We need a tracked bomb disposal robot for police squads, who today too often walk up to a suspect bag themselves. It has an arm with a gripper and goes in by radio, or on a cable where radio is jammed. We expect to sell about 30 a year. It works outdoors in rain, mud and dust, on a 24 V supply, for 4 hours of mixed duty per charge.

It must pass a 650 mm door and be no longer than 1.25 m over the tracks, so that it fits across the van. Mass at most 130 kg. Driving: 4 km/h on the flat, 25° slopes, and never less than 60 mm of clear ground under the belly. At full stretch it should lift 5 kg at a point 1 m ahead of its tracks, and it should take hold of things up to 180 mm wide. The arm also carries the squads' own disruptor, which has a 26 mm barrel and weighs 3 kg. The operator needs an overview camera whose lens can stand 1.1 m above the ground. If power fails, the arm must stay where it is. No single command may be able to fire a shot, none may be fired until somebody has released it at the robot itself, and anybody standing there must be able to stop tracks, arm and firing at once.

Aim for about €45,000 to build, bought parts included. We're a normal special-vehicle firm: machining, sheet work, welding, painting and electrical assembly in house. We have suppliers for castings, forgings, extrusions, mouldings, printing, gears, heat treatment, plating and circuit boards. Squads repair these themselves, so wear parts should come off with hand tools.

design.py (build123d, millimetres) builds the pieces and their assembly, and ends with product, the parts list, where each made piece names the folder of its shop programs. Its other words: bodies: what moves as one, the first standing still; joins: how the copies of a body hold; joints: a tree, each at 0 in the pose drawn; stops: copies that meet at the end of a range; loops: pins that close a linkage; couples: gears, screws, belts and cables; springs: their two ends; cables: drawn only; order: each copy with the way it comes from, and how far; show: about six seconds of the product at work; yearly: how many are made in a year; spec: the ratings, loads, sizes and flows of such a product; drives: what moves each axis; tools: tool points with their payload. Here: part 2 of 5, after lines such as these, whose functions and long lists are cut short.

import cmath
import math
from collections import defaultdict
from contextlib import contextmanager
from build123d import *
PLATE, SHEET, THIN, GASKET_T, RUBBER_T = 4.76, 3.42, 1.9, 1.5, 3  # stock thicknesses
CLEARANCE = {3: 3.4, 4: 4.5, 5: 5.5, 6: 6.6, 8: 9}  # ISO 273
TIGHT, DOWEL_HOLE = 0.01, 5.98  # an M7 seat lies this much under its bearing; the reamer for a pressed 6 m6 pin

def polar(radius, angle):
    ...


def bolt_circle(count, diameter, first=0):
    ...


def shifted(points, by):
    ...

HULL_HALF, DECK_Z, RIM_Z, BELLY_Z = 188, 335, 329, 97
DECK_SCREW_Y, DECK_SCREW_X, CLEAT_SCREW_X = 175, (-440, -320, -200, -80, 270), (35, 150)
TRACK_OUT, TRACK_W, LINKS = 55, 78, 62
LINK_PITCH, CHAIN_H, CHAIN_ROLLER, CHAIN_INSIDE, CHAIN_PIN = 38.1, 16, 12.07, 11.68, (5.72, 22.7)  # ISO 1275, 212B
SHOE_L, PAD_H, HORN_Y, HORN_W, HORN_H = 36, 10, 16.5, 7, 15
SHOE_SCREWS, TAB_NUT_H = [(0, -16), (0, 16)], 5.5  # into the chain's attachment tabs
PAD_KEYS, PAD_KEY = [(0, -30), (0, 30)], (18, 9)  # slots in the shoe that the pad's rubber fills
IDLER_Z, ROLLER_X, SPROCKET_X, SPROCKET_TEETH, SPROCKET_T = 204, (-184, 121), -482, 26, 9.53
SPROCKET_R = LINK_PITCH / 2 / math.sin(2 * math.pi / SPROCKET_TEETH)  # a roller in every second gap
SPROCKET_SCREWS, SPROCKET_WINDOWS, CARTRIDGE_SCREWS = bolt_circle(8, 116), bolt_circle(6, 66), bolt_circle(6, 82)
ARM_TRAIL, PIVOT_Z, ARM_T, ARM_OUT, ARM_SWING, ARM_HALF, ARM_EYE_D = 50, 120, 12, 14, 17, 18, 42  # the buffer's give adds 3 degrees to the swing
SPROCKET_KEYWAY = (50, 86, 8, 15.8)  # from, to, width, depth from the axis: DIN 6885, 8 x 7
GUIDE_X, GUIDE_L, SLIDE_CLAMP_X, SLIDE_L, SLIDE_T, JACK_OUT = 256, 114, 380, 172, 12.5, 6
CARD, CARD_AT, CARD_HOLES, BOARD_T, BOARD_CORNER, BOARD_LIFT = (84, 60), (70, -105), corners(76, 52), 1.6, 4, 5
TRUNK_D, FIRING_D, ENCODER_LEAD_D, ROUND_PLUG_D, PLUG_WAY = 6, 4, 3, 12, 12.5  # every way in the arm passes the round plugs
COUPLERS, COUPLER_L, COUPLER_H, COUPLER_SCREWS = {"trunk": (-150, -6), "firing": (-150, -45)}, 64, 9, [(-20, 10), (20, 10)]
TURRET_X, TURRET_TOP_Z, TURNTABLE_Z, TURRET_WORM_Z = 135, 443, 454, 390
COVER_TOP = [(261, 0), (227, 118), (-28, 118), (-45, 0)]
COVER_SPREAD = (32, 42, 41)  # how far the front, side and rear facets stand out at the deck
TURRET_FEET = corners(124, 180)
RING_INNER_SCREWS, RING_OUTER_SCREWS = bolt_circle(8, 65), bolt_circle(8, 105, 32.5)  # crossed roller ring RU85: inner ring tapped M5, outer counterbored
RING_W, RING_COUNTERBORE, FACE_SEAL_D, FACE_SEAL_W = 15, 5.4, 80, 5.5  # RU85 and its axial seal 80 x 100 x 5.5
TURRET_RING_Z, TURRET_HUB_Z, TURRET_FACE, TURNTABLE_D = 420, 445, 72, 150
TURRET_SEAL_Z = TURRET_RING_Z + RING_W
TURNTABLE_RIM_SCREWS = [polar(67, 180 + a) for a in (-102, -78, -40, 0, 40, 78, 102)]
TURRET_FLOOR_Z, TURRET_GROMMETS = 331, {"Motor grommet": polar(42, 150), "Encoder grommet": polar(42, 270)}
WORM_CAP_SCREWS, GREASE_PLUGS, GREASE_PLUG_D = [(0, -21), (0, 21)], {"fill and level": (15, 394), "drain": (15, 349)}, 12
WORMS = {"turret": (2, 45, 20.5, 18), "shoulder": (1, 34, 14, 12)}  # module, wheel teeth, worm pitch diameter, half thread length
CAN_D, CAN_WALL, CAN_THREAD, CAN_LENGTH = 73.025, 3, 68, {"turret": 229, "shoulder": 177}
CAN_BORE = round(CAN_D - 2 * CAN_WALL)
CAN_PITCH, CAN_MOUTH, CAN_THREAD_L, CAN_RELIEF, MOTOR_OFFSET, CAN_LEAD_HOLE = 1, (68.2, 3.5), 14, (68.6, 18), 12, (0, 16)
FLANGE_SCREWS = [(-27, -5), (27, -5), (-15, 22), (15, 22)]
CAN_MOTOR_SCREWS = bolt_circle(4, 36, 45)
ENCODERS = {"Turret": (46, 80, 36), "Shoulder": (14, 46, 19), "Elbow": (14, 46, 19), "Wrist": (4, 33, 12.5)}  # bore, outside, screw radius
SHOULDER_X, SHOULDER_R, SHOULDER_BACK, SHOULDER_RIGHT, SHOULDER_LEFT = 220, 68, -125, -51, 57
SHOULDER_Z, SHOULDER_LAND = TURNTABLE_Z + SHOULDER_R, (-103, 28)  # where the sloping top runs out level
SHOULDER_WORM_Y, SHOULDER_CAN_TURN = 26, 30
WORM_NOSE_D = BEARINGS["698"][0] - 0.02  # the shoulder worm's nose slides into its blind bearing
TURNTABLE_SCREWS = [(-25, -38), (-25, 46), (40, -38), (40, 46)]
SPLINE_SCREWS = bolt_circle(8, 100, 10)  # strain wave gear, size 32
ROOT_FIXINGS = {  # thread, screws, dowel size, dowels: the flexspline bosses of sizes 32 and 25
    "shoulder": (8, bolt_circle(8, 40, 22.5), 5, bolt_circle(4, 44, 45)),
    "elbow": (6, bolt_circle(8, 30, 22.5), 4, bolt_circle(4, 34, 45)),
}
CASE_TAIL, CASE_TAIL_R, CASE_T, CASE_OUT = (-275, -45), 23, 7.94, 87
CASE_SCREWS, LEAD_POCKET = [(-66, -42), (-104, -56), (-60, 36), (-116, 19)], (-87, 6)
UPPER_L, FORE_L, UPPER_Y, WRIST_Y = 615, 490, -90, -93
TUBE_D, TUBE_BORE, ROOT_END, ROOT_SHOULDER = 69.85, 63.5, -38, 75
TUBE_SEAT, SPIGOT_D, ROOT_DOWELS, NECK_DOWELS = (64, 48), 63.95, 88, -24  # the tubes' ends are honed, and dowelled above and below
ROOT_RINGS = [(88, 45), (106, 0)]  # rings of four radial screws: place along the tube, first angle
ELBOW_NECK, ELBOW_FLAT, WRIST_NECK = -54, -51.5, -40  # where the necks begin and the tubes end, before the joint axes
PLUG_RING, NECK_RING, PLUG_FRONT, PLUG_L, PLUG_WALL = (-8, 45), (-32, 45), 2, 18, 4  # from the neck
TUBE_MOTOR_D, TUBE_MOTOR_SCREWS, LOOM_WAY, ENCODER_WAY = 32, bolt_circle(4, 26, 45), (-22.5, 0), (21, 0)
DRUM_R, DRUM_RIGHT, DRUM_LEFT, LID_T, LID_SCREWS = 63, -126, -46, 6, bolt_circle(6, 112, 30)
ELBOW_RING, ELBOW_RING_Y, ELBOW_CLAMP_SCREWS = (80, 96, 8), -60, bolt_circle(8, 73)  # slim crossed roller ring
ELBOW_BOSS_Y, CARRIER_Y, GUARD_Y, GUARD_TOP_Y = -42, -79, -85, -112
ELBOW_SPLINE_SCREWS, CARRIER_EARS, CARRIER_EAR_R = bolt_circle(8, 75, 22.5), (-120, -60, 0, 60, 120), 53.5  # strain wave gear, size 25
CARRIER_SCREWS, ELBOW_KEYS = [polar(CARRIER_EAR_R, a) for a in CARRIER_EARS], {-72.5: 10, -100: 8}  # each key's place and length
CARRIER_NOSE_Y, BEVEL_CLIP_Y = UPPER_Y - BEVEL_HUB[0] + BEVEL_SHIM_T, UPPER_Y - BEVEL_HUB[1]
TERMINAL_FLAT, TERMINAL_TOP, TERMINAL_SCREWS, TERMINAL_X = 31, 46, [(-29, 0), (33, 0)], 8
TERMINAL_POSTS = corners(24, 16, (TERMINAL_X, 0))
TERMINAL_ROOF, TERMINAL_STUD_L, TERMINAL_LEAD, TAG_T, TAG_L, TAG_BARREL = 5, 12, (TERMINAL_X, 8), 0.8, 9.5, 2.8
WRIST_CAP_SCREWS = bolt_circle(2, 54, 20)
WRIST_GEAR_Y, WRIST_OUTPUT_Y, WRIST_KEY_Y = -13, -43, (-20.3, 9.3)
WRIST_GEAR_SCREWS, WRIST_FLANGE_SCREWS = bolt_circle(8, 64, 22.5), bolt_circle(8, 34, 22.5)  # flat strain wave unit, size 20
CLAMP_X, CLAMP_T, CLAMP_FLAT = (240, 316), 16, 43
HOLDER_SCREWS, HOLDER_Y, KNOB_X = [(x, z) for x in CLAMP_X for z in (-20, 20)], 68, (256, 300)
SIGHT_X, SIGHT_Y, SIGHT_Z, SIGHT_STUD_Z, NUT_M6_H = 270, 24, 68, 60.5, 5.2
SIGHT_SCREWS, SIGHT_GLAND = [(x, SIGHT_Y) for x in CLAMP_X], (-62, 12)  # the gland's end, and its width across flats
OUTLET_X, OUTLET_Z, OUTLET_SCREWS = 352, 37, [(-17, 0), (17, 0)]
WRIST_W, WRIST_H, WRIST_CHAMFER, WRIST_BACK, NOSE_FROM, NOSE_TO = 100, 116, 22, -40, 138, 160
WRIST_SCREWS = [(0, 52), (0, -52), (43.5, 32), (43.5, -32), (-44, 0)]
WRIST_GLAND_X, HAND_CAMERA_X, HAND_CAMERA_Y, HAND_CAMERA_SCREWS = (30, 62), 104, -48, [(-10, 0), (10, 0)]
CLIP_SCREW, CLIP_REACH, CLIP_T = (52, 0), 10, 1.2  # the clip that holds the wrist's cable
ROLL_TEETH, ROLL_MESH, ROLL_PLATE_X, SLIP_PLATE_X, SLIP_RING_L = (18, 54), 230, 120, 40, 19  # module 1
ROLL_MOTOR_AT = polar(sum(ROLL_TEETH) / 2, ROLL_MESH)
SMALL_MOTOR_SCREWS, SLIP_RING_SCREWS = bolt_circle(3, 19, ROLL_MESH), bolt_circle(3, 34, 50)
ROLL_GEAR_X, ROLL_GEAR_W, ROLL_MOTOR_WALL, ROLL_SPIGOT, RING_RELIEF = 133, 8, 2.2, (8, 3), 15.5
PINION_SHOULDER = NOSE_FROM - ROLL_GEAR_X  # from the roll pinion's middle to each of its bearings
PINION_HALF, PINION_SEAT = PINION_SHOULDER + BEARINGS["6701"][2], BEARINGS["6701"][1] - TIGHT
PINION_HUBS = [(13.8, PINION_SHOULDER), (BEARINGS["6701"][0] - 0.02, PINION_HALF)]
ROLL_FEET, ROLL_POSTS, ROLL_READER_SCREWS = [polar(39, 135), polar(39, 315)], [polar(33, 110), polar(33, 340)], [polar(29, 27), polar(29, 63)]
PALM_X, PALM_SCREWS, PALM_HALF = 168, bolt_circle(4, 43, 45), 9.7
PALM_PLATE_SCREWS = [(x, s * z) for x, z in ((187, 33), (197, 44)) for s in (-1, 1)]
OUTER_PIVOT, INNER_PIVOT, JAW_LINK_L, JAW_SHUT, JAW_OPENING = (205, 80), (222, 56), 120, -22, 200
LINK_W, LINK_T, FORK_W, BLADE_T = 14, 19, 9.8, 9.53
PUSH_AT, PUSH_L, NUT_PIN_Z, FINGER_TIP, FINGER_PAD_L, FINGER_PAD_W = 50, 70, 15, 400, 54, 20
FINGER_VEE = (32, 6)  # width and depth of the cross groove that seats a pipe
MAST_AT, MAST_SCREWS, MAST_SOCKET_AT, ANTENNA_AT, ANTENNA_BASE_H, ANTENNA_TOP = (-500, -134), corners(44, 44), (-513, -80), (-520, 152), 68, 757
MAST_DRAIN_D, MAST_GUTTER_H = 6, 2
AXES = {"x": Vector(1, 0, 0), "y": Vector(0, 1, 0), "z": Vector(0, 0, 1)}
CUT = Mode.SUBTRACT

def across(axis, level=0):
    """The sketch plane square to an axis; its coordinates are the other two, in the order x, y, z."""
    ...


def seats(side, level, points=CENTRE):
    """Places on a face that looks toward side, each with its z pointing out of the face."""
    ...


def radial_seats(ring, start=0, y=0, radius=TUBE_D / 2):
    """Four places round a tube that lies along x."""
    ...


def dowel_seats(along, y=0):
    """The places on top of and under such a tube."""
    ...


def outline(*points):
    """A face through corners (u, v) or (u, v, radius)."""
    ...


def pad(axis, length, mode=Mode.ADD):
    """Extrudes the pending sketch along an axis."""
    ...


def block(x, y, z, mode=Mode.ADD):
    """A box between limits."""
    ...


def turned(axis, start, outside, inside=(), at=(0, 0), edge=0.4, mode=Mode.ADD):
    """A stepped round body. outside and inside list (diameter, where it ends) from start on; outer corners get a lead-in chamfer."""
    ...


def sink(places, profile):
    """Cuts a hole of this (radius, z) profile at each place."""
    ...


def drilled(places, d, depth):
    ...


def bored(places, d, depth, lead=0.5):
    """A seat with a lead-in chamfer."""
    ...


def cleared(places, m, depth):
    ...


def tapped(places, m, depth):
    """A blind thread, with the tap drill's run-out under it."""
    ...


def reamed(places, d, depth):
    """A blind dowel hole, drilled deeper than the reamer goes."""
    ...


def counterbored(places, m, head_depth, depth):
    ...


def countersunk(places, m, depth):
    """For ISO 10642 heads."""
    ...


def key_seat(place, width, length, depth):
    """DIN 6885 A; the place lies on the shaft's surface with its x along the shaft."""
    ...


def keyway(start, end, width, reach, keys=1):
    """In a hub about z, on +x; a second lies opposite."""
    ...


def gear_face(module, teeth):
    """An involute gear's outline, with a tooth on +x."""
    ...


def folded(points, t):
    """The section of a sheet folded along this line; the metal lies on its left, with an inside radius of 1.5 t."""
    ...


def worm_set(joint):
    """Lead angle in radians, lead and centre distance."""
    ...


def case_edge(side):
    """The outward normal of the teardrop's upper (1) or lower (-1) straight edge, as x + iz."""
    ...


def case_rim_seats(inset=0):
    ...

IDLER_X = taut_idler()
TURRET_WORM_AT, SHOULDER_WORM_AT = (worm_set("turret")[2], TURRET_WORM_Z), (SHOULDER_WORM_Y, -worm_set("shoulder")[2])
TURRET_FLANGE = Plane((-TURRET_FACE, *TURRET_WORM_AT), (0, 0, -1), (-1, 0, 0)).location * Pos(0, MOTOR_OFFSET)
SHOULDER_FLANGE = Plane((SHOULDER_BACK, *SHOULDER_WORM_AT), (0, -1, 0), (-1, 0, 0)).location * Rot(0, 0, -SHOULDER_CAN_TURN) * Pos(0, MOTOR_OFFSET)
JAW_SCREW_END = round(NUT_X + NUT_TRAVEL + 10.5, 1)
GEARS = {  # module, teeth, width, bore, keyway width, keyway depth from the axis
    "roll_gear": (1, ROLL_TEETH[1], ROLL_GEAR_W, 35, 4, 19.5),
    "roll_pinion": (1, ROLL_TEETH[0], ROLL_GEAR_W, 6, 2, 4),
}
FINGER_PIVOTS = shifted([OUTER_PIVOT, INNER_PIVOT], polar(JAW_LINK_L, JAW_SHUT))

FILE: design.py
def make_idler_slide():
    with BuildPart() as part:
        with BuildSketch():
            add(outline((-SLIDE_L, -16, 4), (16, -16, 15), (16, 16, 15), (-SLIDE_L, 16, 4)))
            with Locations((round(SLIDE_CLAMP_X - IDLER_X), 0)):
                SlotOverall(32, 6.6, mode=CUT)
        pad("z", SLIDE_T)
        turned("z", 9, [(26, ARM_OUT)], edge=0)
        drilled(seats("+z", ARM_OUT), 12, ARM_OUT)  # M12
    return part.part


def make_drive_cartridge():
    with BuildPart() as part:
        turned("z", -22, [(66, 0), (94, 8), (66, 45)], [(52 - TIGHT, -7), (46, 22), (52 - TIGHT, 45)], edge=0.6)  # seats for 6205 and the seal
        cleared(seats("+z", 8, CARTRIDGE_SCREWS), 6, 8)
    return part.part


def make_motor_spacer():
    with BuildPart() as part:
        turned("z", -26, [(94, -PLATE)], [(66.2, -PLATE)])
        cleared(seats("-z", -26, CARTRIDGE_SCREWS), 6, 26)
    return part.part


def make_sprocket_shaft():
    with BuildPart() as part:
        turned("z", -80, [(24.97, -23.3), (23.9, -22), (25, 37), (30, 50), (24.97, 85.5)])
        tapped(seats("+z", 85.5), 8, 20)
        for place in seats("+x", 12.5, [(0, -55), (0, 68)]):
            key_seat(place * Rot(0, 0, 90), 8, 28, 4)
    return part.part


def make_sprocket_hub():
    with BuildPart() as part:
        turned("z", 50, [(100, TRACK_OUT + SPROCKET_T / 2), (132, 70), (102, 86)], [(25, 86)], edge=0.8)
        turned("z", 74, [(92, 86)], [(40, 86)], edge=0, mode=CUT)
        drilled(seats("+z", 74, SPROCKET_WINDOWS), 20, 24)
        cleared(seats("+z", 70, SPROCKET_SCREWS), 6, 11)
        keyway(*SPROCKET_KEYWAY)
    return part.part


def make_sprocket_ring():
    seat, flank_angle = CHAIN_ROLLER / 2 + 0.15, math.radians(26)
    apex = seat / math.sin(flank_angle)
    with BuildPart() as part:
        with BuildSketch():
            Circle(SPROCKET_R + 4)
            Circle(50.15, mode=CUT)
            with PolarLocations(SPROCKET_R, SPROCKET_TEETH):
                add(outline((-apex, 0, seat), *[(5, s * (5 + apex) * math.tan(flank_angle)) for s in (-1, 1)]), mode=CUT)
        pad("z", SPROCKET_T)
        drilled(seats("+z", SPROCKET_T, SPROCKET_SCREWS), 6, SPROCKET_T)  # M6
    return part.part


def make_shaft_washer():
    with BuildPart() as part:
        turned("z", 0, [(34, 4)], [(CLEARANCE[8], 4)])
    return part.part


def make_track_shoe():
    """The inner face lies on z = 0; two guide horns are folded up from one edge."""
    end = SHOE_L / 2
    with BuildPart() as part:
        with BuildSketch():
            Rectangle(SHOE_L, TRACK_W)
            with Locations((end, -HORN_Y), (end, HORN_Y)):
                Rectangle(13, HORN_W + 4, mode=CUT)
            with Locations(PAD_KEYS):
                SlotOverall(*PAD_KEY, mode=CUT)
        pad("-z", THIN)
        with BuildSketch(*[across("y", s * HORN_Y - HORN_W / 2) for s in (-1, 1)]):
            add(folded([(0, -THIN), (end, -THIN), (end, HORN_H)], THIN))
        pad("y", HORN_W)
        cleared(seats("+z", 0, SHOE_SCREWS), 4, THIN)
    return part.part


def make_track_pad():
    """Three tread blocks on one sole, the middle one set forward. It is vulcanised to the primed shoe and keyed through it."""
    with BuildPart() as part:
        with BuildSketch():
            Rectangle(SHOE_L - 4, TRACK_W - 1)
        extrude(amount=-4, taper=3)
        for x, y, width in ((-1.5, -25.5, 24), (1.5, 0, 23), (-1.5, 25.5, 24)):
            with BuildSketch(across("z", -4)):
                with Locations((x, y)):
                    Rectangle(26, width)
            extrude(amount=4 - PAD_H, taper=12)
        with BuildSketch(across("z", -4)):
            with Locations([(SHOE_L / 2, s * HORN_Y) for s in (-1, 1)]):
                Rectangle(11.6, HORN_W + 2)
        extrude(amount=4, taper=3, mode=CUT)
        sink(seats("-z", -PAD_H, SHOE_SCREWS), [(4.4, 0), (4.1, -PAD_H)])
        with BuildSketch():
            with Locations(PAD_KEYS):
                SlotOverall(*PAD_KEY)
        pad("z", THIN)
    return part.part


# ---------------------------------------------------------------- turret
def cover_facets(s):
    """For the left (1) or right (-1) half: each facet's outward direction, and a function that gives the corners at a height z with the facets moved out by given amounts."""
    top = [Vector(x, s * y, TURRET_TOP_Z) for x, y in COVER_TOP]
    outs = [(b - a).normalized().cross(AXES["z"]) * s for a, b in zip(top, top[1:])]

    def grown(by, z):
        lines = [(Vector(0, -s, 0), -0.25), *zip(outs, by), (Vector(0, -s, 0), -0.25)]
        moves = [Vector(a * n.Y - b * m.Y, b * m.X - a * n.X) / m.cross(n).Z for (m, a), (n, b) in zip(lines, lines[1:])]
        return [Vector(p.X + move.X, p.Y + move.Y, z) for p, move in zip(top, moves)]

    return outs, grown


def make_turret_cover(s):
    """Half of the faceted cover: a top with three flanges folded down."""
    outs, grown = cover_facets(s)
    height, radius, gap = TURRET_TOP_Z - DECK_Z, 2.5 * THIN, 1.8
    angles = [math.atan2(height, spread) for spread in COVER_SPREAD]
    setbacks = [radius * math.tan(a / 2) for a in angles]
    flat, brow, foot = grown([-b for b in setbacks], TURRET_TOP_Z), grown((0, 0, 0), TURRET_TOP_Z), grown(COVER_SPREAD, DECK_Z)
    with BuildPart() as part:
        extrude(Face(Wire.make_polygon(flat)), THIN, dir=(0, 0, -1))
        for k, (out, angle, setback) in enumerate(zip(outs, angles, setbacks)):
            along, down, slant = (brow[k + 1] - brow[k]).normalized(), Vector(0, 0, -THIN), height / math.sin(angle)
            normal = out * math.sin(angle) + AXES["z"] * math.cos(angle)
            a, b = flat[k] + along * 2, flat[k + 1] - along * 2
            revolve(Face(Wire.make_polygon([a, b, b + down, a + down])), Axis(a - AXES["z"] * radius, AXES["z"].cross(out)), math.degrees(angle))
            sides = [[brow[n] + (foot[n] - brow[n]) * f + along * inward * (gap if 0 < n < 3 else 0.5) for f in (setback / slant, 1 - 1 / slant)] for n, inward in ((k, 1), (k + 1, -1))]
            extrude(Face(Wire.make_polygon(sides[0] + sides[1][::-1])), THIN, dir=-normal)
        if s > 0:  # the turret motor's can passes through the rear facet
            can = Vector(0, TURRET_FLANGE.position.Y, TURRET_WORM_Z)
            with BuildSketch(Plane(can + AXES["x"] * ((brow[2] - can).dot(normal) / normal.X), along, normal)):
                SlotOverall(83, 77, rotation=90)
                Rectangle(60, 48, align=(Align.MIN, Align.CENTER))
            extrude(amount=THIN + 1, both=True, mode=CUT)
        drilled(seats("+z", TURRET_TOP_Z, [(TURRET_X, 0)]), TURNTABLE_D + 3, THIN)
        cleared(cleat_seats(s, THIN), 3, THIN)
    return part.part


def cleat_seats(s, inside):
    """The screws that hold a cleat to the cover's side facet, seen from inside."""
    foot = Vector(0, s * (COVER_TOP[1][1] + COVER_SPREAD[1]), DECK_Z)
    up = (Vector(0, s * COVER_TOP[1][1], TURRET_TOP_Z) - foot).normalized()
    inward = AXES["x"].cross(up) * s
    return [Plane(foot + up * 21 + inward * inside + AXES["x"] * x, (1, 0, 0), inward).location for x in (-30, 65, 160)]


def make_turret_cleat(s):
    y, height = COVER_TOP[1][1] + COVER_SPREAD[1], 28
    lean = COVER_SPREAD[1] * height / (TURRET_TOP_Z - DECK_Z)
    with BuildPart() as part:
        with BuildSketch(across("x", -60)):
            add(folded([(s * (y - lean), DECK_Z + height), (s * y, DECK_Z), (s * (HULL_HALF - 2), DECK_Z)][::s], SHEET))
        pad("x", 285)
        with BuildSketch(Plane(cleat_seats(s, 0)[-1])):  # the leaf tapers toward the front
            add(outline((10, s * 10), (66, -s * 12), (66, s * 10)))
        extrude(amount=-SHEET, mode=CUT)
        drilled(cleat_seats(s, 0), 3, SHEET)  # M3
        cleared(seats("+z", DECK_Z + SHEET, [(x, s * DECK_SCREW_Y) for x in CLEAT_SCREW_X]), 5, SHEET)
    return part.part


def make_left_turret_cover():
    return make_turret_cover(1)


def make_right_turret_cover():
    return make_turret_cover(-1)


def make_left_cleat():
    return make_turret_cleat(1)


def make_right_cleat():
    return make_turret_cleat(-1)


def encoder_screws(joint):
    return bolt_circle(2, 2 * ENCODERS[joint][2])


def flange_seat(flange, lead_d, lead_depth):
    """The holes in a housing for a motor flange and the worm's rear bearing."""
    bored([flange * Pos(0, -MOTOR_OFFSET)], 28 - TIGHT, 6)
    tapped([flange * Pos(*p) for p in FLANGE_SCREWS], 4, 9)
    drilled([flange * Pos(*CAN_LEAD_HOLE)], lead_d, lead_depth)


def make_turret_housing():
    """A bell over the worm set, carrying the roller ring."""
    with BuildPart() as part:
        with BuildSketch(across("z", DECK_Z)):
            RectangleRounded(2 * TURRET_FACE, 200, 10)
        pad("z", 8)
        with BuildSketch(across("z", DECK_Z)):
            add(outline((-TURRET_FACE, -68, 66), (TURRET_FACE, -68, 66), (TURRET_FACE, 78, 4), (-TURRET_FACE, 78, 4)))
        pad("z", TURRET_RING_Z + 8 - DECK_Z)
        drilled(seats("-z", DECK_Z), 118, TURRET_RING_Z - 10 - DECK_Z)
        turned("z", DECK_Z, [(133, DECK_Z + 1.9)], [(126, DECK_Z + 1.9)], edge=0, mode=CUT)  # O-ring 126 x 2.5
        bored(seats("+z", TURRET_RING_Z + 8), 120, 8)
        drilled(seats("+z", TURRET_RING_Z), 88, 1)
        drilled(seats("+z", TURRET_RING_Z), 62, 10)
        drilled(seats("+z", TURRET_RING_Z, RING_OUTER_SCREWS), 5, 10)  # M5
        drilled(seats("+z", TURRET_RING_Z, encoder_screws("Turret")), 3, 10)  # M3
        cleared(seats("+z", DECK_Z + 8, TURRET_FEET), 8, 8)
        drilled(seats("+x", TURRET_FACE, [TURRET_WORM_AT]), 25, 2 * TURRET_FACE)
        bored(seats("+x", TURRET_FACE, [TURRET_WORM_AT]), 28 - TIGHT, 6.5)  # the cap, shimmed, sets the play
        tapped(seats("+x", TURRET_FACE, shifted(WORM_CAP_SCREWS, TURRET_WORM_AT)), 4, 9)
        drilled(seats("+x", TURRET_FACE, GREASE_PLUGS.values()), GREASE_PLUG_D, 20)  # M12 x 1.5
        flange_seat(TURRET_FLANGE, PLUG_WAY + 5.5, 30)  # the lead's hole takes the grommet's head
    return part.part


def make_turret_floor():
    """Shuts the worm case, which is filled with fluid polyglycol grease, and pilots it in the deck."""
    top = DECK_Z + 7
    with BuildPart() as part:
        turned("z", TURRET_FLOOR_Z, [(115.6, DECK_Z), (117.95, top)], [(34, DECK_Z), (42, top)], edge=0.6)  # seat for the seal
        drilled(seats("+z", top, TURRET_GROMMETS.values()), 14, top - TURRET_FLOOR_Z)
        turned("z", TURRET_FLOOR_Z + 3, [(111, top)], [(50, top)], edge=0, mode=CUT)
    return part.part


def make_worm_cap():
    with BuildPart() as part:
        with BuildSketch():
            SlotOverall(54, 36, rotation=90)
        pad("z", 8)
        bored(seats("-z", 0), 28, 2, 0.3)
        drilled(seats("-z", 0), 20, 3)
        cleared(seats("+z", 8, WORM_CAP_SCREWS), 4, 8)
    return part.part


def make_turret_shaft():
    """Hollow for the harness."""
    with BuildPart() as part:
        turned("z", DECK_Z - 2, [(32, 373), (37.94, 377.15), (36, 379), (37.94, 401), (46, TURRET_RING_Z), (55, TURRET_SEAL_Z),  # groove: DIN 471, 36 x 1.85
                                 (FACE_SEAL_D, TURRET_SEAL_Z + FACE_SEAL_W), (36, 449)], [(26, 449)])
        cleared(seats("-z", TURRET_SEAL_Z, RING_INNER_SCREWS), 5, FACE_SEAL_W)
        for turn in (0, 180):
            key_seat(Rot(0, 0, turn) * seats("+y", 19, [(0, TURRET_WORM_Z)])[0] * Rot(0, 0, 90), 6, 20, 3.5)
    return part.part


def make_turret_hub():
    """Screwed through the shaft's flange into the roller ring; the turntable is screwed to its rim."""
    rim = TURRET_SEAL_Z + 1
    with BuildPart() as part:
        turned("z", rim, [(TURNTABLE_D, TURRET_HUB_Z)], [(120, TURRET_SEAL_Z + FACE_SEAL_W), (36.05, TURRET_HUB_Z)], edge=0.6)
        countersunk(seats("+z", TURRET_HUB_Z, RING_INNER_SCREWS), 5, TURRET_HUB_Z - rim)
        drilled(seats("+z", TURRET_HUB_Z, TURNTABLE_RIM_SCREWS), 6, TURRET_HUB_Z - rim)  # M6
    return part.part


def make_turntable():
    thick = TURNTABLE_Z - TURRET_HUB_Z
    with BuildPart() as part:
        turned("z", TURRET_HUB_Z, [(TURNTABLE_D, TURNTABLE_Z)], [(36.05, 449.5), (26, TURNTABLE_Z)], edge=0.6)
        countersunk(seats("+z", TURNTABLE_Z, TURNTABLE_RIM_SCREWS), 6, thick)
        countersunk(seats("-z", TURRET_HUB_Z, TURNTABLE_SCREWS), 8, thick)
    return part.part


def make_worm(joint, start, steps, face):
    """Single start, right hand, meshing at z = 0 on its +x side; the slotted tail takes the motor's cross pin."""
    module, _, d, half = WORMS[joint]
    lead, slope = worm_set(joint)[1], math.tan(math.radians(20))
    root, tip = d / 2 - 1.25 * module, d / 2 + module + 0.2
    turns = math.ceil(half / lead) + 1
    groove = Plane.XZ * outline(*[(r, s * (lead / 4 + (r - d / 2) * slope)) for r, s in ((root, -1), (tip, -1), (tip, 1), (root, 1))])
    with BuildPart() as thread:
        Cylinder(d / 2 + module, 2 * half, rotation=(0, 0, 100))
        turn = Solid.sweep(groove, Wire([Edge.make_helix(lead, lead, d / 2)]), is_frenet=True)
        for k in range(-turns, turns):
            add(Pos(0, 0, k * lead) * turn, mode=CUT)
        turned("z", start, [*steps, (12, face + 12)])
        drilled(seats("+z", face + 12), 8, 16)
        block((-7, 7), (-1.6, 1.6), (face + 6, face + 12), CUT)
    return thread.part


def make_turret_worm():
    return make_worm("turret", -TURRET_FACE - 2, [(12, 6 - TURRET_FACE), (15.2, TURRET_FACE - 6)], TURRET_FACE)


def make_shoulder_worm():
    return make_worm("shoulder", -24, [(WORM_NOSE_D, -18), (11, 20), (15, -SHOULDER_BACK - 6)], -SHOULDER_BACK)


def make_gear(module, teeth, width, bore, key_width, key_to, hubs=()):
    """A spur gear; its middle plane is z = 0. hubs lists the steps that it has on each side, as (diameter, where it ends)."""
    half = hubs[-1][1] if hubs else width / 2
    with BuildPart() as part:
        with BuildSketch(across("z", -width / 2)):
            add(gear_face(module, teeth))
        pad("z", width)
        for side in ("+z", "-z"):
            if hubs:
                turned(side, 0, hubs, edge=0.3)
        bored(seats("+z", half) + seats("-z", -half), bore, 2 * half, 0.4)
        keyway(-half, half, key_width, key_to)
    return part.part

def make_roll_gear():
    return make_gear(*GEARS["roll_gear"])


def make_roll_pinion():
    """It runs between two bearings of its own, so that the gearmotor's shaft takes torque only."""
    return make_gear(*GEARS["roll_pinion"], hubs=PINION_HUBS)


def make_motor_flange():
    """Holds a motor in line with its worm; the can screws on over it (M68 x 1) against an O-ring."""
    motor = (0, -MOTOR_OFFSET)
    with BuildPart() as part:
        turned("z", 0, [(73, 6), (65, 9), (CAN_THREAD, 18)])
        bored(seats("-z", 0, [motor]), 28, 2, 0.3)
        drilled(seats("-z", 0, [motor]), 19, 18)
        counterbored(seats("-z", 0, shifted(CAN_MOTOR_SCREWS, motor)), 3, 4, 18)
        cleared(seats("-z", 0, FLANGE_SCREWS), 4, 18)
        drilled(seats("-z", 0, [CAN_LEAD_HOLE]), PLUG_WAY, 18)
    return part.part


def make_can(joint):
    with BuildPart() as part:
        turned("z", 0, [(CAN_D, CAN_LENGTH[joint])], [(CAN_THREAD, CAN_THREAD_L), CAN_RELIEF, (CAN_BORE, CAN_LENGTH[joint])], edge=0)
        bored(seats("-z", 0), *CAN_MOUTH)  # the O-ring's plain seat
    return part.part


def make_turret_can():
    return make_can("turret")


def make_shoulder_can():
    return make_can("shoulder")


def make_can_cap():
    with BuildPart() as part:
        turned("z", -7, [(CAN_BORE - 0.1, 0), (73, 3)], [(60, 0), (0, 3)], edge=0.8)
    return part.part


# ---------------------------------------------------------------- shoulder
def make_shoulder_housing():
    """The shoulder axis is y. Roller ring from the right, gears from the left, worm from behind."""
    corner = complex(*SHOULDER_LAND)
    crown = cmath.rect(SHOULDER_R, cmath.phase(corner) - math.acos(SHOULDER_R / abs(corner)))
    under = (TURRET_X - SHOULDER_X, 0)
    with BuildPart() as part:
        with BuildSketch(across("y", SHOULDER_RIGHT)):
            with BuildLine():
                FilletPolyline((crown.real, crown.imag), SHOULDER_LAND, (SHOULDER_BACK, corner.imag), radius=15)
                Polyline((SHOULDER_BACK, corner.imag), (SHOULDER_BACK, -SHOULDER_R), (0, -SHOULDER_R))
                ThreePointArc((0, -SHOULDER_R), (SHOULDER_R, 0), (crown.real, crown.imag))
            make_face()
        pad("y", SHOULDER_LEFT - SHOULDER_RIGHT)
        bored(seats("-y", SHOULDER_RIGHT), 120, 19)
        bored(seats("+y", SHOULDER_LEFT), 116, 64)
        drilled(seats("+y", -7), 86, 25)
        tapped(seats("-y", -32, RING_OUTER_SCREWS), 5, 12)
        drilled(seats("+y", -7, SPLINE_SCREWS), 5, 25)  # M5
        with BuildSketch(across("y", SHOULDER_LEFT)):
            with Locations(LEAD_POCKET):
                RectangleRounded(42, 34, 10)
        pad("-y", 70, CUT)
        drilled(seats("-z", -SHOULDER_R, [under]), 24, 62)
        tapped(seats("-z", -SHOULDER_R, shifted(TURNTABLE_SCREWS, under)), 8, 18)
        tapped(seats("+y", SHOULDER_LEFT, CASE_SCREWS), 5, 11)
        drilled(seats("-x", SHOULDER_BACK, [SHOULDER_WORM_AT]), 19, 85)
        flange_seat(SHOULDER_FLANGE, PLUG_WAY, 25)
    return part.part


def root_holes(joint, side, level, depth, fit=0):
    """The holes for the screws and dowels that carry a flexspline's torque to its arm."""
    m, screw_spots, pin, pin_spots = ROOT_FIXINGS[joint]
    cleared(seats(side, level, screw_spots), m, depth)
    drilled(seats(side, level, pin_spots), pin + fit, depth)


def make_shoulder_hub():
    with BuildPart() as part:
        turned("y", -72, [(51.96, -55), (120, -47 - FACE_SEAL_W), (FACE_SEAL_D, -47), (55, -31), (25.96, -28)], [(14, -28)])
        counterbored(seats("-y", -55, RING_INNER_SCREWS), 5, 5, 8)
        root_holes("shoulder", "-y", -72, 41, -0.02)
    return part.part


def make_cable_tube():
    """Shields the harness from the input shaft and turns the encoder."""
    with BuildPart() as part:
        turned("y", -46, [(14.03, -28), (14, 56)], [(PLUG_WAY, 56)], edge=0.3)
    return part.part


def make_worm_carrier():
    """Clamps the circular spline and holds the worm stage's bearings."""
    with BuildPart() as part:
        turned("y", 13, [(115.94, 21), (88, 38), (48, 49)], [(84, 14.5), (40, 33), (32 - TIGHT, 47), (27, 49)])
        cleared(seats("+y", 21, SPLINE_SCREWS), 5, 8)
        tapped(seats("+y", 49, encoder_screws("Shoulder")), 3, 7)
        drilled(seats("-x", -60, [SHOULDER_WORM_AT]), 19.5, 77)
        drilled(seats("-x", 17, [SHOULDER_WORM_AT]), 19 - TIGHT, 7)  # seat for 698, led in by the wider bore
        drilled(seats("-x", 24, [SHOULDER_WORM_AT]), 14, 1.5)
    return part.part


def make_input_shaft():
    """Joins the worm wheel to the wave generator."""
    with BuildPart() as part:
        turned("y", -1, [(19.96, 13), (23.5, 20), (20.02, 32), (20, 48)], [(15, 48)], edge=0.3)
        for place in seats("-z", -10, [(0, 6), (0, SHOULDER_WORM_Y)]):
            key_seat(place * Rot(0, 0, 90) * Pos(0, 0, 0.1), 3, 10, 1.6)
    return part.part


def teardrop(inset):
    """The side case's outline."""
    tail = complex(*CASE_TAIL)
    ends = [(0, SHOULDER_R - inset, (case_edge(-1), -tail / abs(tail), case_edge(1))), (tail, CASE_TAIL_R - inset, (case_edge(1), tail / abs(tail), case_edge(-1)))]
    front, rear = ([Vector((c + r * n).real, (c + r * n).imag) for n in normals] for c, r, normals in ends)
    return Face(Wire([Edge.make_three_point_arc(*front), Edge.make_line(front[2], rear[0]), Edge.make_three_point_arc(*rear), Edge.make_line(rear[2], front[0])]))


def make_case_plate():
    with BuildPart() as part:
        with BuildSketch(across("y", SHOULDER_LEFT)):
            add(teardrop(2.6))
            Circle(42, mode=CUT)
            with Locations(LEAD_POCKET):
                RectangleRounded(42, 34, 10, mode=CUT)
        pad("y", CASE_T)
        cleared(seats("-y", SHOULDER_LEFT, CASE_SCREWS), 5, CASE_T)
        drilled(seats("-y", SHOULDER_LEFT, [p for at in COUPLERS.values() for p in shifted(COUPLER_SCREWS, at)]), 3, CASE_T)  # M3
        tapped(case_rim_seats(2.6), 3, 7)
    return part.part


def make_case_cover():
    with BuildPart() as part:
        with BuildSketch(across("y", SHOULDER_LEFT + 0.3)):
            add(teardrop(0))
        pad("y", CASE_OUT - SHOULDER_LEFT - 0.3)
        chamfer(part.faces().sort_by(Axis.Y)[-1].edges(), 2)
        with BuildSketch(across("y", SHOULDER_LEFT)):
            add(teardrop(2.5))
        pad("y", CASE_OUT - SHOULDER_LEFT - 2.5, CUT)
        cleared(case_rim_seats(), 3, 3)
    return part.part


# ---------------------------------------------------------------- arm
def make_root(joint, s):
    """The closed end of an arm tube; its hub seat looks toward +y (1) or -y (-1)."""
    side = "+y" if s > 0 else "-y"
    m, screw_spots, pin, pin_spots = ROOT_FIXINGS[joint]
    with BuildPart() as part:
        turned("x", ROOT_END, [(TUBE_D, ROOT_SHOULDER), (SPIGOT_D, 118)], [(0, 42), (50, 118)], edge=0.8)
        drilled(seats(side, s * 35), 52, 17)
        drilled(seats(side, s * 18), 3 * m, 42)
        tapped(seats(side, s * 18, screw_spots), m, 14.5)
        reamed(seats(side, s * 18, pin_spots), pin + 0.02, 10)
        drilled(seats("+x", 42, [(-s * 13, 0)]), 23, 42)
        drilled(dowel_seats(ROOT_DOWELS), DOWEL_HOLE, 12)
        for ring in ROOT_RINGS:
            drilled(radial_seats(ring), 5, 12)  # M5
        if s < 0:
            block((ROOT_END, 42), (-20, 20), (TERMINAL_FLAT, 40), CUT)
            tapped(seats("+z", TERMINAL_FLAT, TERMINAL_SCREWS), 4, 9)
            drilled(seats("+z", TERMINAL_FLAT, [TERMINAL_LEAD]), 5.5, TERMINAL_FLAT)
    return part.part


def make_upper_arm_root():
    return make_root("shoulder", 1)


def make_forearm_root():
    return make_root("elbow", -1)


def make_arm_tube(end, neck, outlet=False):
    with BuildPart() as part:
        turned("x", ROOT_SHOULDER, [(TUBE_D, end)], [(TUBE_BORE, end)], edge=0)
        drilled(seats("-x", ROOT_SHOULDER) + seats("+x", end), *TUBE_SEAT)
        cleared([p for ring in ROOT_RINGS for p in radial_seats(ring)] + radial_seats(PLUG_RING, neck) + radial_seats(NECK_RING, neck), 5, 5)
        drilled(dowel_seats(ROOT_DOWELS) + dowel_seats(neck + NECK_DOWELS), DOWEL_HOLE, 5)
        if outlet:
            drilled(seats("+z", TUBE_D / 2, [(OUTLET_X, 0)]), 16, 6)
            drilled(seats("+z", TUBE_D / 2, shifted(OUTLET_SCREWS, (OUTLET_X, 0))), 3, 5)  # M3
    return part.part


def make_upper_arm_tube():
    return make_arm_tube(UPPER_L + ELBOW_FLAT, UPPER_L + ELBOW_NECK)


def make_forearm_tube():
    return make_arm_tube(FORE_L + WRIST_NECK, FORE_L + WRIST_NECK, outlet=True)


def make_socket_saddle():
    """Bedded on the forearm in sealant, it gives the arm socket's gasket a flat seat."""
    with BuildPart() as part:
        with BuildSketch(across("x", -22)):
            add(outline((-13, 30), (13, 30), (13, OUTLET_Z), (-13, OUTLET_Z)))
            Circle(TUBE_D / 2, mode=CUT)
        pad("x", 44)
        drilled(seats("+z", OUTLET_Z), 16, 7)
        cleared(seats("+z", OUTLET_Z, OUTLET_SCREWS), 3, 7)
    return part.part


def motor_neck(neck, y, depth):
    """The spigot by which a joint housing enters its tube, bored for the motor plug and the pinion."""
    end = neck - 44
    turned("x", end, [(SPIGOT_D, neck + 4)], at=(y, 0), edge=0.8)
    bored(seats("-x", end, [(y, 0)]), 50, 44 + PLUG_FRONT)
    drilled(seats("-x", end, [(y, 0)]), 19, depth)
    cleared(radial_seats(PLUG_RING, neck, y), 5, 12)
    drilled(radial_seats(NECK_RING, neck, y), 5, 12)  # M5
    drilled(dowel_seats(neck + NECK_DOWELS, y), DOWEL_HOLE, 12)


def carrier_outline(play=0):
    """The elbow carrier's flange with its five ears, or the pocket that takes it."""
    with BuildSketch(mode=Mode.PRIVATE) as flange:
        Circle(ELBOW_RING[1] / 2 + play)
        for angle in CARRIER_EARS:
            with Locations(polar(CARRIER_EAR_R - 10, angle)):
                SlotCenterToCenter(20, 12 + 2 * play, rotation=angle)
        fillet([v for v in flange.vertices() if math.hypot(v.X, v.Y) < CARRIER_EAR_R - 2], 5 - play)
    return flange.sketch


def make_elbow_housing():
    pocket = carrier_outline(1)
    with BuildPart() as part:
        turned("y", DRUM_RIGHT, [(2 * DRUM_R, DRUM_LEFT)], edge=0)
        block((-DRUM_R, ELBOW_FLAT), (DRUM_RIGHT, DRUM_LEFT), (-40, 40), CUT)
        motor_neck(ELBOW_NECK, UPPER_Y, 56)
        drilled(seats("-x", ELBOW_NECK - 44, shifted([LOOM_WAY], (UPPER_Y, 0))), 15, 56)
        with BuildSketch(across("y", DRUM_RIGHT)):
            add(pocket)
        pad("y", CARRIER_Y - DRUM_RIGHT, CUT)
        drilled(seats("-y", CARRIER_Y), ELBOW_RING[1], ELBOW_RING_Y + ELBOW_RING[2] - CARRIER_Y)  # led in by the pocket
        bored(seats("+y", DRUM_LEFT), 90, 6, 0.8)  # the O-ring runs here
        tapped(seats("-y", DRUM_RIGHT, LID_SCREWS), 4, 8)
        tapped(seats("-y", CARRIER_Y, CARRIER_SCREWS), 5, 12)
    return part.part


def make_elbow_lid():
    face = DRUM_RIGHT - LID_T
    with BuildPart() as part:
        turned("y", face, [(2 * DRUM_R, DRUM_RIGHT), (97.85, -123)], [(0, -130), (92, -123)], edge=0.8)
        countersunk(seats("-y", face, LID_SCREWS), 4, LID_T)
    return part.part


def make_elbow_hub():
    """The disc between drum and forearm; its skirt carries the roller ring round the flexspline."""
    bore, _, width = ELBOW_RING
    with BuildPart() as part:
        turned("y", ELBOW_RING_Y, [(bore, ELBOW_RING_Y + width), (86, -51.5), (89.6, -50), (86.6, -47.3), (89.6, -45), (104, -35), (51.96, -18)],  # O-ring 86 x 2
               [(66, ELBOW_BOSS_Y), (20, -33), (14, -18)])
        tapped(seats("-y", ELBOW_RING_Y, ELBOW_CLAMP_SCREWS), 3, 7.5)
        root_holes("elbow", "+y", -18, -18 - ELBOW_BOSS_Y, -0.02)
    return part.part


def make_ring_clamp():
    """Holds the elbow's roller ring on the hub."""
    with BuildPart() as part:
        turned("z", 0, [(85, THIN)], [(65.5, THIN)], edge=0)
        cleared(seats("+z", THIN, ELBOW_CLAMP_SCREWS), 3, THIN)
    return part.part


def make_elbow_cable_tube():
    """Pilots the flexspline, shields the harness and turns the encoder."""
    with BuildPart() as part:
        turned("y", GUARD_TOP_Y - 5, [(14, ELBOW_BOSS_Y - 3), (19.96, ELBOW_BOSS_Y), (20.03, -33)], [(PLUG_WAY, -33)], edge=0.3)
    return part.part


def make_elbow_carrier():
    """Holds the circular spline and the input shaft's bearings; its skirt clamps the roller ring."""
    flange = carrier_outline()
    with BuildPart() as part:
        with BuildSketch(across("y", GUARD_Y)):
            add(flange)
        pad("y", CARRIER_Y - GUARD_Y)
        turned("y", CARRIER_Y - 1, [(ELBOW_RING[1] - 0.05, ELBOW_RING_Y)])
        drilled(seats("+y", ELBOW_RING_Y), 85.03, ELBOW_RING_Y - CARRIER_Y)
        bored(seats("+y", ELBOW_RING_Y), 89, 5)
        turned("y", CARRIER_NOSE_Y, [(39, GUARD_Y + 1)])
        with BuildSketch(across("y", GUARD_Y)):  # room for the pinion
            with Locations((-40, 0)):
                RectangleRounded(40, 17, 3.5)
        pad("y", 4, CUT)
        bored(seats("-y", CARRIER_NOSE_Y), 32 - TIGHT, 14)  # two 6804
        drilled(seats("+y", CARRIER_Y), 27, 2)
        cleared(seats("-y", GUARD_Y, ELBOW_SPLINE_SCREWS), 4, CARRIER_Y - GUARD_Y)
        cleared(seats("-y", GUARD_Y, CARRIER_SCREWS), 5, CARRIER_Y - GUARD_Y)
    return part.part


def make_elbow_input_shaft():
    """Joins the bevel wheel to the wave generator."""
    with BuildPart() as part:
        turned("y", BEVEL_CLIP_Y - 2.8, [(19.96, BEVEL_CLIP_Y - 1.3), (19, BEVEL_CLIP_Y), (19.96, CARRIER_NOSE_Y - 0.5),  # groove: DIN 471, 19 x 1.3
                                         (20, -80.5), (23.5, -78), (19.96, -66.5)], [(15, -66.5)], edge=0.3)
        for y, length in ELBOW_KEYS.items():
            key_seat(seats("+x", 10, [(y, 0)])[0], 3, length, 1.5)
    return part.part


def make_loom_guard():
    """A cup over the elbow's bevel wheel and pinion; it keeps the loom off them and carries the encoder."""
    with BuildPart() as part:
        turned("y", GUARD_TOP_Y, [(67, GUARD_Y - 2), (84, GUARD_Y)], [(24, GUARD_TOP_Y + 4), (63.5, GUARD_Y)], edge=0.6)
        block((-45, -25), (UPPER_Y - 9.5, GUARD_Y), (-9.5, 9.5), CUT)
        cleared(seats("+y", GUARD_Y, ELBOW_SPLINE_SCREWS), 4, 2)
        drilled(seats("-y", GUARD_TOP_Y, encoder_screws("Elbow")), 3, 4)  # M3
    return part.part


def make_motor_plug():
    """A cup that carries a gearmotor inside an arm tube; x points to the joint."""
    with BuildPart() as part:
        turned("x", PLUG_FRONT - PLUG_L, [(49.95, PLUG_FRONT)], [(TUBE_MOTOR_D + 0.5, PLUG_FRONT - PLUG_WALL), (16, PLUG_FRONT)])
        countersunk(seats("+x", PLUG_FRONT, TUBE_MOTOR_SCREWS), 3, PLUG_WALL)
        with BuildSketch(across("x", PLUG_FRONT)):
            with Locations(LOOM_WAY):
                RectangleRounded(16, 13, 4)
        pad("-x", PLUG_L, CUT)
        drilled(radial_seats(PLUG_RING, radius=25), 5, 10)  # M5
    return part.part


def make_wrist_head():
    with BuildPart() as part:
        turned("x", WRIST_NECK, [(TUBE_D, 35)], edge=0.8)
        motor_neck(WRIST_NECK, 0, 66)
        block((-35.5, 35), (-40, WRIST_GEAR_Y), (-40, 40), CUT)
        block((-34, 35), (28, 40), (-40, 40), CUT)
        bored(seats("-y", WRIST_GEAR_Y), 48, 15 - WRIST_GEAR_Y)
        bored(seats("-y", 15), 19 - TIGHT, 6, 0.3)  # 698
        drilled(seats("+y", 28), 14, 7)
        drilled(seats("-x", WRIST_NECK + PLUG_FRONT, [ENCODER_WAY]), 5.5, 27)
        drilled(seats("+y", 28, [(-14.5, 0)]), 5.5, 8)
        tapped(seats("-y", WRIST_GEAR_Y, WRIST_GEAR_SCREWS), 3, 10)
        tapped(seats("+y", 28, WRIST_CAP_SCREWS + [(v, u) for u, v in encoder_screws("Wrist")]), 3, 6)
    return part.part


def make_wrist_bearing_plate():
    """Carries the input shaft and pilots the reducer on the wrist head."""
    with BuildPart() as part:
        turned("y", WRIST_GEAR_Y - 2, [(47.96, -9.5), (29, -7)], [(20.5, WRIST_GEAR_Y), (24 - TIGHT, -7)])  # 6901
    return part.part


def make_wrist_cap():
    with BuildPart() as part:
        with BuildSketch(across("y", 28)):
            SlotOverall(66, 41)
        pad("y", 3)
        turned("y", 29, [(40, 50)], edge=2)
        drilled(seats("-y", 28), 35, 17)
        cleared(seats("-y", 28, WRIST_CAP_SCREWS), 3, 3)
    return part.part


def make_wrist_shaft():
    """Joins the bevel wheel to the wave generator; the encoder's rod passes through it."""
    with BuildPart() as part:
        turned("y", -26.5, [(11.96, WRIST_GEAR_Y - 1), (12, -7), (15, 4), (11.96, 14.7), (8, 21)], [(4.5, 21)], edge=0.3)
        for place in seats("+x", 6, [(y, 0) for y in WRIST_KEY_Y]):
            key_seat(place, 3, 10, 1.8)
    return part.part


def make_wrist_pilot():
    """Centres the wrist case on the reducer's output and holds the encoder's rod."""
    with BuildPart() as part:
        turned("y", WRIST_OUTPUT_Y - 6, [(15.96, WRIST_OUTPUT_Y), (19.96, WRIST_OUTPUT_Y + 4)], [(4.1, WRIST_OUTPUT_Y + 4)])
    return part.part


def make_encoder_rod():
    with BuildPart() as part:
        turned("y", WRIST_OUTPUT_Y - 6, [(4, 35)], edge=0)
    return part.part


def make_terminal_block():
    """Insulates the four firing line posts; their tags and nuts lie in the pocket, with room for a socket spanner."""
    with BuildPart() as part:
        with BuildSketch(across("z", TERMINAL_FLAT)):
            with Locations((2, 0)):
                RectangleRounded(76, 32, 3)
        pad("z", TERMINAL_TOP - TERMINAL_FLAT)
        counterbored(seats("+z", TERMINAL_TOP, TERMINAL_SCREWS), 4, 6, 15)
        cleared(seats("+z", TERMINAL_TOP, TERMINAL_POSTS), 4, TERMINAL_ROOF)
        with BuildSketch(across("z", TERMINAL_FLAT)):
            with Locations((TERMINAL_X, 0)):
                RectangleRounded(36, 27.5, 5.5)
        pad("z", TERMINAL_TOP - TERMINAL_ROOF - TERMINAL_FLAT, CUT)
    return part.part


def make_tool_clamp():
    """A slit collar on the forearm, with flats for the tool rail and the sight."""
    with BuildPart() as part:
        with BuildSketch(across("x", -CLAMP_T / 2)):
            add(outline((-42, CLAMP_FLAT, 40), (-42, -28, 24), (-13, -42, 4), (-13, -58, 2), (13, -58, 2), (13, -42, 4), (CLAMP_FLAT, -28, 3), (CLAMP_FLAT, CLAMP_FLAT, 8)))
            Circle(TUBE_D / 2, mode=CUT)
            with Locations((0, -45)):
                Rectangle(4, 30, mode=CUT)
        pad("x", CLAMP_T)
        cleared(seats("+y", 13, [(0, -50)]), 5, 13)
        drilled(seats("-y", -13, [(0, -50)]), 5, 13)  # M5
        tapped(seats("+y", CLAMP_FLAT, [(0, z) for _, z in HOLDER_SCREWS[:2]]), 5, 9)
        tapped(seats("+z", CLAMP_FLAT, [(0, SIGHT_Y)]), 5, 9)
    return part.part


def make_tool_rail():
    middle = sum(CLAMP_X) / 2
    with BuildPart() as part:
        with BuildSketch(across("y", CLAMP_FLAT)):
            with Locations((middle, 0)):
                Rectangle(95, 62)
                with GridLocations(10, 62, 9, 2):
                    Rectangle(5, 7, mode=CUT)
        pad("y", PLATE)
        cleared(seats("-y", CLAMP_FLAT, HOLDER_SCREWS), 5, PLATE)
    return part.part


def make_disruptor_holder():
    near, far, start, length = CLAMP_FLAT + PLATE, HOLDER_Y + 19, CLAMP_X[0] - CLAMP_T / 2, CLAMP_X[1] - CLAMP_X[0] + CLAMP_T
    with BuildPart() as part:
        with BuildSketch(across("x", start)):
            add(outline((near, -27), (far - 10, -27), (far, -17), (far, 17), (far - 10, 27), (near, 27)))
            with Locations((HOLDER_Y, 0)):
                Circle(13, mode=CUT)
        pad("x", length)
        counterbored(seats("+y", far, HOLDER_SCREWS), 5, 16, far - near)
        drilled(seats("+z", 27, [(x, HOLDER_Y) for x in KNOB_X]), 6, 20)  # M6
    return part.part


def make_sight_post():
    with BuildPart() as part:
        with BuildSketch(across("z", CLAMP_FLAT)):
            with Locations((sum(CLAMP_X) / 2, SIGHT_Y)):
                RectangleRounded(92, 22, 4)
        pad("z", 5)
        with BuildSketch(across("z", CLAMP_FLAT)):
            with Locations((SIGHT_X, SIGHT_Y)):
                RectangleRounded(30, 22, 4)
        pad("z", SIGHT_Z - CLAMP_FLAT)
        cleared(seats("-z", CLAMP_FLAT, SIGHT_SCREWS), 5, 5)
        counterbored(seats("-z", CLAMP_FLAT, [(SIGHT_X, SIGHT_Y)]), 6, SIGHT_STUD_Z - CLAMP_FLAT, SIGHT_Z - CLAMP_FLAT)
    return part.part


# ---------------------------------------------------------------- wrist case and gripper
def octagon(inset=0, radius=0):
    w, h, c = WRIST_W / 2 - inset, WRIST_H / 2 - inset, WRIST_CHAMFER - 0.6 * inset
    return outline(*[(s * u, s * v, radius) for s in (1, -1) for u, v in ((w, c - h), (w, h - c), (w - c, h), (c - w, h))])


def make_wrist_case():
    """An octagonal sleeve, with a rib for the end screws along three walls and a thick wall at the wrist shaft."""
    half = [(43, 24, 10), (27, 54.5, 10), (13, 54.5, 10), (0, 45, 6), (-13, 54.5, 10), (-26.5, 54.5, 10), (-46.5, 34.5, 10), (-46.5, 13, 10)]
    with BuildPart() as part:
        with BuildSketch(across("x", WRIST_BACK)):
            add(octagon())
            add(outline(*half, (-37, 0, 6), *[(u, -v, r) for u, v, r in half[::-1]]), mode=CUT)
        pad("x", NOSE_FROM - WRIST_BACK)
        tapped(seats("-x", WRIST_BACK, WRIST_SCREWS) + seats("+x", NOSE_FROM, WRIST_SCREWS), 4, 10)
        bored(seats("+y", WRIST_W / 2), 16, 7)
        cleared(seats("+y", WRIST_W / 2, WRIST_FLANGE_SCREWS), 5, 10)
        bored(seats("-y", -WRIST_W / 2), 47, 14)  # the driver's way to those screws, shut by a flush cap
        drilled(seats("+z", WRIST_H / 2, [(x, 0) for x in WRIST_GLAND_X]), 12, 14)  # M12 x 1.5
        tapped(seats("+z", WRIST_H / 2, shifted(HAND_CAMERA_SCREWS, (HAND_CAMERA_X, 0))), 3, 6)
        drilled(seats("-z", -WRIST_H / 2, [CLIP_SCREW]), 4, 14)  # M4
    return part.part


def make_wrist_end_plate():
    with BuildPart() as part:
        with BuildSketch(across("x", WRIST_BACK)):
            add(octagon())
        pad("-x", PLATE)
        countersunk(seats("-x", WRIST_BACK - PLATE, WRIST_SCREWS), 4, PLATE)
        drilled(seats("+x", WRIST_BACK, [(v, u) for u, v in CARD_HOLES]), 3, PLATE)  # M3
    return part.part


def pinion_seat(side, level, depth):
    """For one of the roll pinion's bearings; the floor is relieved under the inner ring."""
    bored(seats(side, level, [ROLL_MOTOR_AT]), PINION_SEAT, PINION_HALF - PINION_SHOULDER, 0.3)
    drilled(seats(side, level, [ROLL_MOTOR_AT]), RING_RELIEF, depth)


def make_wrist_nose():
    spigot, length = ROLL_SPIGOT
    with BuildPart() as part:
        with BuildSketch(across("x", NOSE_FROM)):
            add(octagon())
        pad("x", NOSE_TO - NOSE_FROM)
        chamfer(part.faces().sort_by(Axis.X)[-1].edges(), 12)
        drilled(seats("+x", NOSE_TO), 43, NOSE_TO - NOSE_FROM)
        bored(seats("+x", NOSE_TO) + seats("-x", NOSE_FROM), 47 - TIGHT, 7)  # 6807
        counterbored(seats("+x", NOSE_TO, WRIST_SCREWS), 4, 14, NOSE_TO - NOSE_FROM)
        reamed(seats("-x", NOSE_FROM, ROLL_FEET), spigot, length + 0.5)
        tapped(seats("-x", NOSE_FROM, ROLL_FEET), 4, 13.5)
        pinion_seat("-x", NOSE_FROM, 5.5)
    return part.part


def make_roll_spindle():
    """The grip motor lies inside it."""
    with BuildPart() as part:
        turned("x", SLIP_PLATE_X + 6, [(34.6, 127.4), (33, 129), (34.97, 137), (35, NOSE_TO), (38, 161), (52, PALM_X)], [(28, 140), (0, 146), (26, PALM_X)])
        drilled(seats("+x", 146), 13, 6)
        cleared(seats("+x", 146, SMALL_MOTOR_SCREWS), 3, 6)
        drilled(seats("+x", PALM_X, PALM_SCREWS), 4, 7)  # M4
        key_seat(seats("-z", -17.5, [(ROLL_GEAR_X, 0)])[0], 4, 8, 2.2)
    return part.part


def make_roll_motor_plate():
    """Its feet are spigoted into the nose, which brings the pinion's two bearings in line."""
    plan = outline((40, -20, 8), (40, 22, 12), (18, 40, 12), (-36, 40, 8), (-36, -44, 8), (28, -44, 12))
    (spigot, length), boss = ROLL_SPIGOT, ROLL_GEAR_X - PINION_SHOULDER
    motor_screws, sunk = shifted(SMALL_MOTOR_SCREWS, ROLL_MOTOR_AT), boss - ROLL_PLATE_X - ROLL_MOTOR_WALL
    with BuildPart() as part:
        with BuildSketch(across("x", ROLL_PLATE_X)):
            add(plan)
        pad("x", 4)
        with BuildSketch(across("x", ROLL_PLATE_X)):
            add(plan)
            with Locations(ROLL_MOTOR_AT):
                Circle(16, mode=Mode.INTERSECT)
            Circle(23.5, mode=CUT)
        pad("x", boss - ROLL_PLATE_X)
        for foot in ROLL_FEET:
            turned("x", ROLL_PLATE_X, [(12, NOSE_FROM)], at=foot, edge=0)
            turned("x", ROLL_PLATE_X + 1, [(spigot - 0.04, NOSE_FROM + length)], at=foot)
        drilled(seats("-x", ROLL_PLATE_X), 42, 4)
        drilled(seats("-x", ROLL_PLATE_X, [ROLL_MOTOR_AT]), 13, 4)
        pinion_seat("+x", boss, sunk)
        drilled(seats("+x", boss, motor_screws), 6.2, sunk)  # the motor's screw heads lie under the bearing
        cleared(seats("-x", ROLL_PLATE_X, motor_screws), 3, 4)
        cleared(seats("-x", ROLL_PLATE_X, ROLL_FEET), 4, NOSE_FROM + length - ROLL_PLATE_X)
        drilled(seats("-x", ROLL_PLATE_X, ROLL_POSTS), 4, 4)  # M4
        drilled(seats("-x", ROLL_PLATE_X, ROLL_READER_SCREWS), 3, 4)  # M3
    return part.part


def make_slip_ring_plate():
    with BuildPart() as part:
        with BuildSketch(across("x", SLIP_PLATE_X)):
            add(outline((40, -26, 8), (40, 8, 8), (4, 40, 8), (-26, 40, 8), (-26, -4, 8), (0, -26, 8)))
        pad("-x", THIN)
        drilled(seats("+x", SLIP_PLATE_X), 23, THIN)
        cleared(seats("+x", SLIP_PLATE_X, ROLL_POSTS), 4, THIN)
        cleared(seats("+x", SLIP_PLATE_X, SLIP_RING_SCREWS), 3, THIN)
    return part.part


def make_palm():
    with BuildPart() as part:
        with BuildSketch(across("x", PALM_X)):
            RectangleRounded(42, 100, 8)
        pad("x", 12)
        for z in (-50, 26):
            block((PALM_X + 12, 204), (-PALM_HALF, PALM_HALF), (z, z + 24))
        bored(seats("-x", PALM_X), 28 - TIGHT, 8)  # 6001
        drilled(seats("-x", PALM_X), 20, 12)
        counterbored(seats("+x", PALM_X + 12, PALM_SCREWS), 4, 6.5, 12)
        drilled(seats("+y", PALM_HALF, PALM_PLATE_SCREWS), 5, 2 * PALM_HALF)  # M5
    return part.part


def make_palm_plate():
    half = [(PALM_X + 12, 66, 3), (199, 94, 4), (212, 90, 4), (254, 40, 6)]
    with BuildPart() as part:
        with BuildSketch(across("y", -PLATE / 2)):
            add(outline(*half, *[(x, -z, r) for x, z, r in half[::-1]]))
        pad("y", PLATE)
        cleared(seats("+y", PLATE / 2, PALM_PLATE_SCREWS), 5, PLATE)
        drilled(seats("+y", PLATE / 2, [(x, s * z) for x, z in (OUTER_PIVOT, INNER_PIVOT) for s in (-1, 1)]), DOWEL_HOLE, PLATE)
    return part.part


def make_jaw_screw():
    with BuildPart() as part:
        turned("x", 150, [(16, PALM_X), (12, 176), (9, 177.2), (12, 179.5), (9.4, 183), (12, JAW_SCREW_END)])
        tapped(seats("+x", JAW_SCREW_END), 5, 12)  # for the washer that stops the nut if it overruns
        drilled(seats("-x", 150), 6, 10)
        block((150, 156), (-9, 9), (-1.6, 1.6), CUT)
    return part.part


def make_jaw_nut():
    with BuildPart() as part:
        Box(20, LINK_T, 44)
        for z in (-22, 8):
            block((-10, 10), (-FORK_W / 2, FORK_W / 2), (z, z + 14), CUT)
        drilled(seats("+x", 10), 12, 20)  # M12
        drilled(seats("+y", LINK_T / 2, [(0, -NUT_PIN_Z), (0, NUT_PIN_Z)]), DOWEL_HOLE, LINK_T)
    return part.part

def make_jaw_link(driven):
    """Bushed at the palm and forked at the finger; the driven one has a window for its push link."""
    with BuildPart() as part:
        with BuildSketch(across("y", -LINK_T / 2)):
            with Locations((JAW_LINK_L / 2, 0)):
                SlotCenterToCenter(JAW_LINK_L, LINK_W)
        pad("y", LINK_T)
        with BuildSketch(across("z", -LINK_W / 2)):
            with Locations([(JAW_LINK_L - 8, 0)] + [(PUSH_AT - 4, 0)] * driven):
                RectangleRounded(42, FORK_W, 3.5)
        pad("z", LINK_W, CUT)
        bored(seats("+y", LINK_T / 2), 8, LINK_T, 0.3)
        bored(seats("+y", LINK_T / 2, [(JAW_LINK_L, 0)] + [(PUSH_AT, 0)] * driven), DOWEL_HOLE, LINK_T, 0.3)
    return part.part


def make_inner_link():
    return make_jaw_link(True)


def make_outer_link():
    return make_jaw_link(False)


def make_push_link():
    with BuildPart() as part:
        with BuildSketch(across("y", -BLADE_T / 2)):
            with Locations((PUSH_L / 2, 0)):
                SlotCenterToCenter(PUSH_L, 13)
        pad("y", BLADE_T)
        drilled(seats("+y", BLADE_T / 2, [(0, 0), (PUSH_L, 0)]), 8, BLADE_T)
    return part.part


def grip_line(z):
    """A finger's gripping face from the tip back, with its cross groove."""
    middle, (width, depth) = FINGER_TIP - FINGER_PAD_L / 2, FINGER_VEE
    return [(FINGER_TIP, z), (middle + width / 2, z), (middle, z + depth, 11), (middle - width / 2, z)]


def make_finger():
    with BuildPart() as part:
        with BuildSketch(across("y", -LINK_T / 2)):
            add(outline((304, 38, 5), (320, 46, 5), (FINGER_TIP, 15, 4), *grip_line(3.1), (328, 3.1, 5)))
        pad("y", LINK_T)
        for y in (-LINK_T, BLADE_T / 2):
            block((300, FINGER_TIP - FINGER_PAD_L - 2), (y, y + LINK_T - BLADE_T / 2), (0, 50), CUT)
        bored(seats("+y", BLADE_T / 2, FINGER_PIVOTS), 8, BLADE_T, 0.3)
    return part.part


def make_finger_pad():
    with BuildPart() as part:
        with BuildSketch(across("y", -FINGER_PAD_W / 2)):
            add(outline(*grip_line(0), (FINGER_TIP - FINGER_PAD_L, 0), (FINGER_TIP - FINGER_PAD_L, RUBBER_T), *grip_line(RUBBER_T)[::-1]))
        pad("y", FINGER_PAD_W)
    return part.part


# ---------------------------------------------------------------- mast
def make_mast_foot():
    with BuildPart() as part:
        with BuildSketch():
            RectangleRounded(60, 60, 7)
        pad("z", 6)
        turned("z", 5, [(49, 24)])
        bored(seats("+z", 24), 41.4, 18)
        cleared(seats("+z", 6, MAST_SCREWS), 6, 6)
        drilled(seats("+z", 6), MAST_DRAIN_D, 6)
        with BuildSketch():  # rain that passes the collars runs out under the foot, to the rear
            SlotCenterPoint((-30, 0), (0, 0), MAST_DRAIN_D)
        pad("z", MAST_GUTTER_H, CUT)
    return part.part
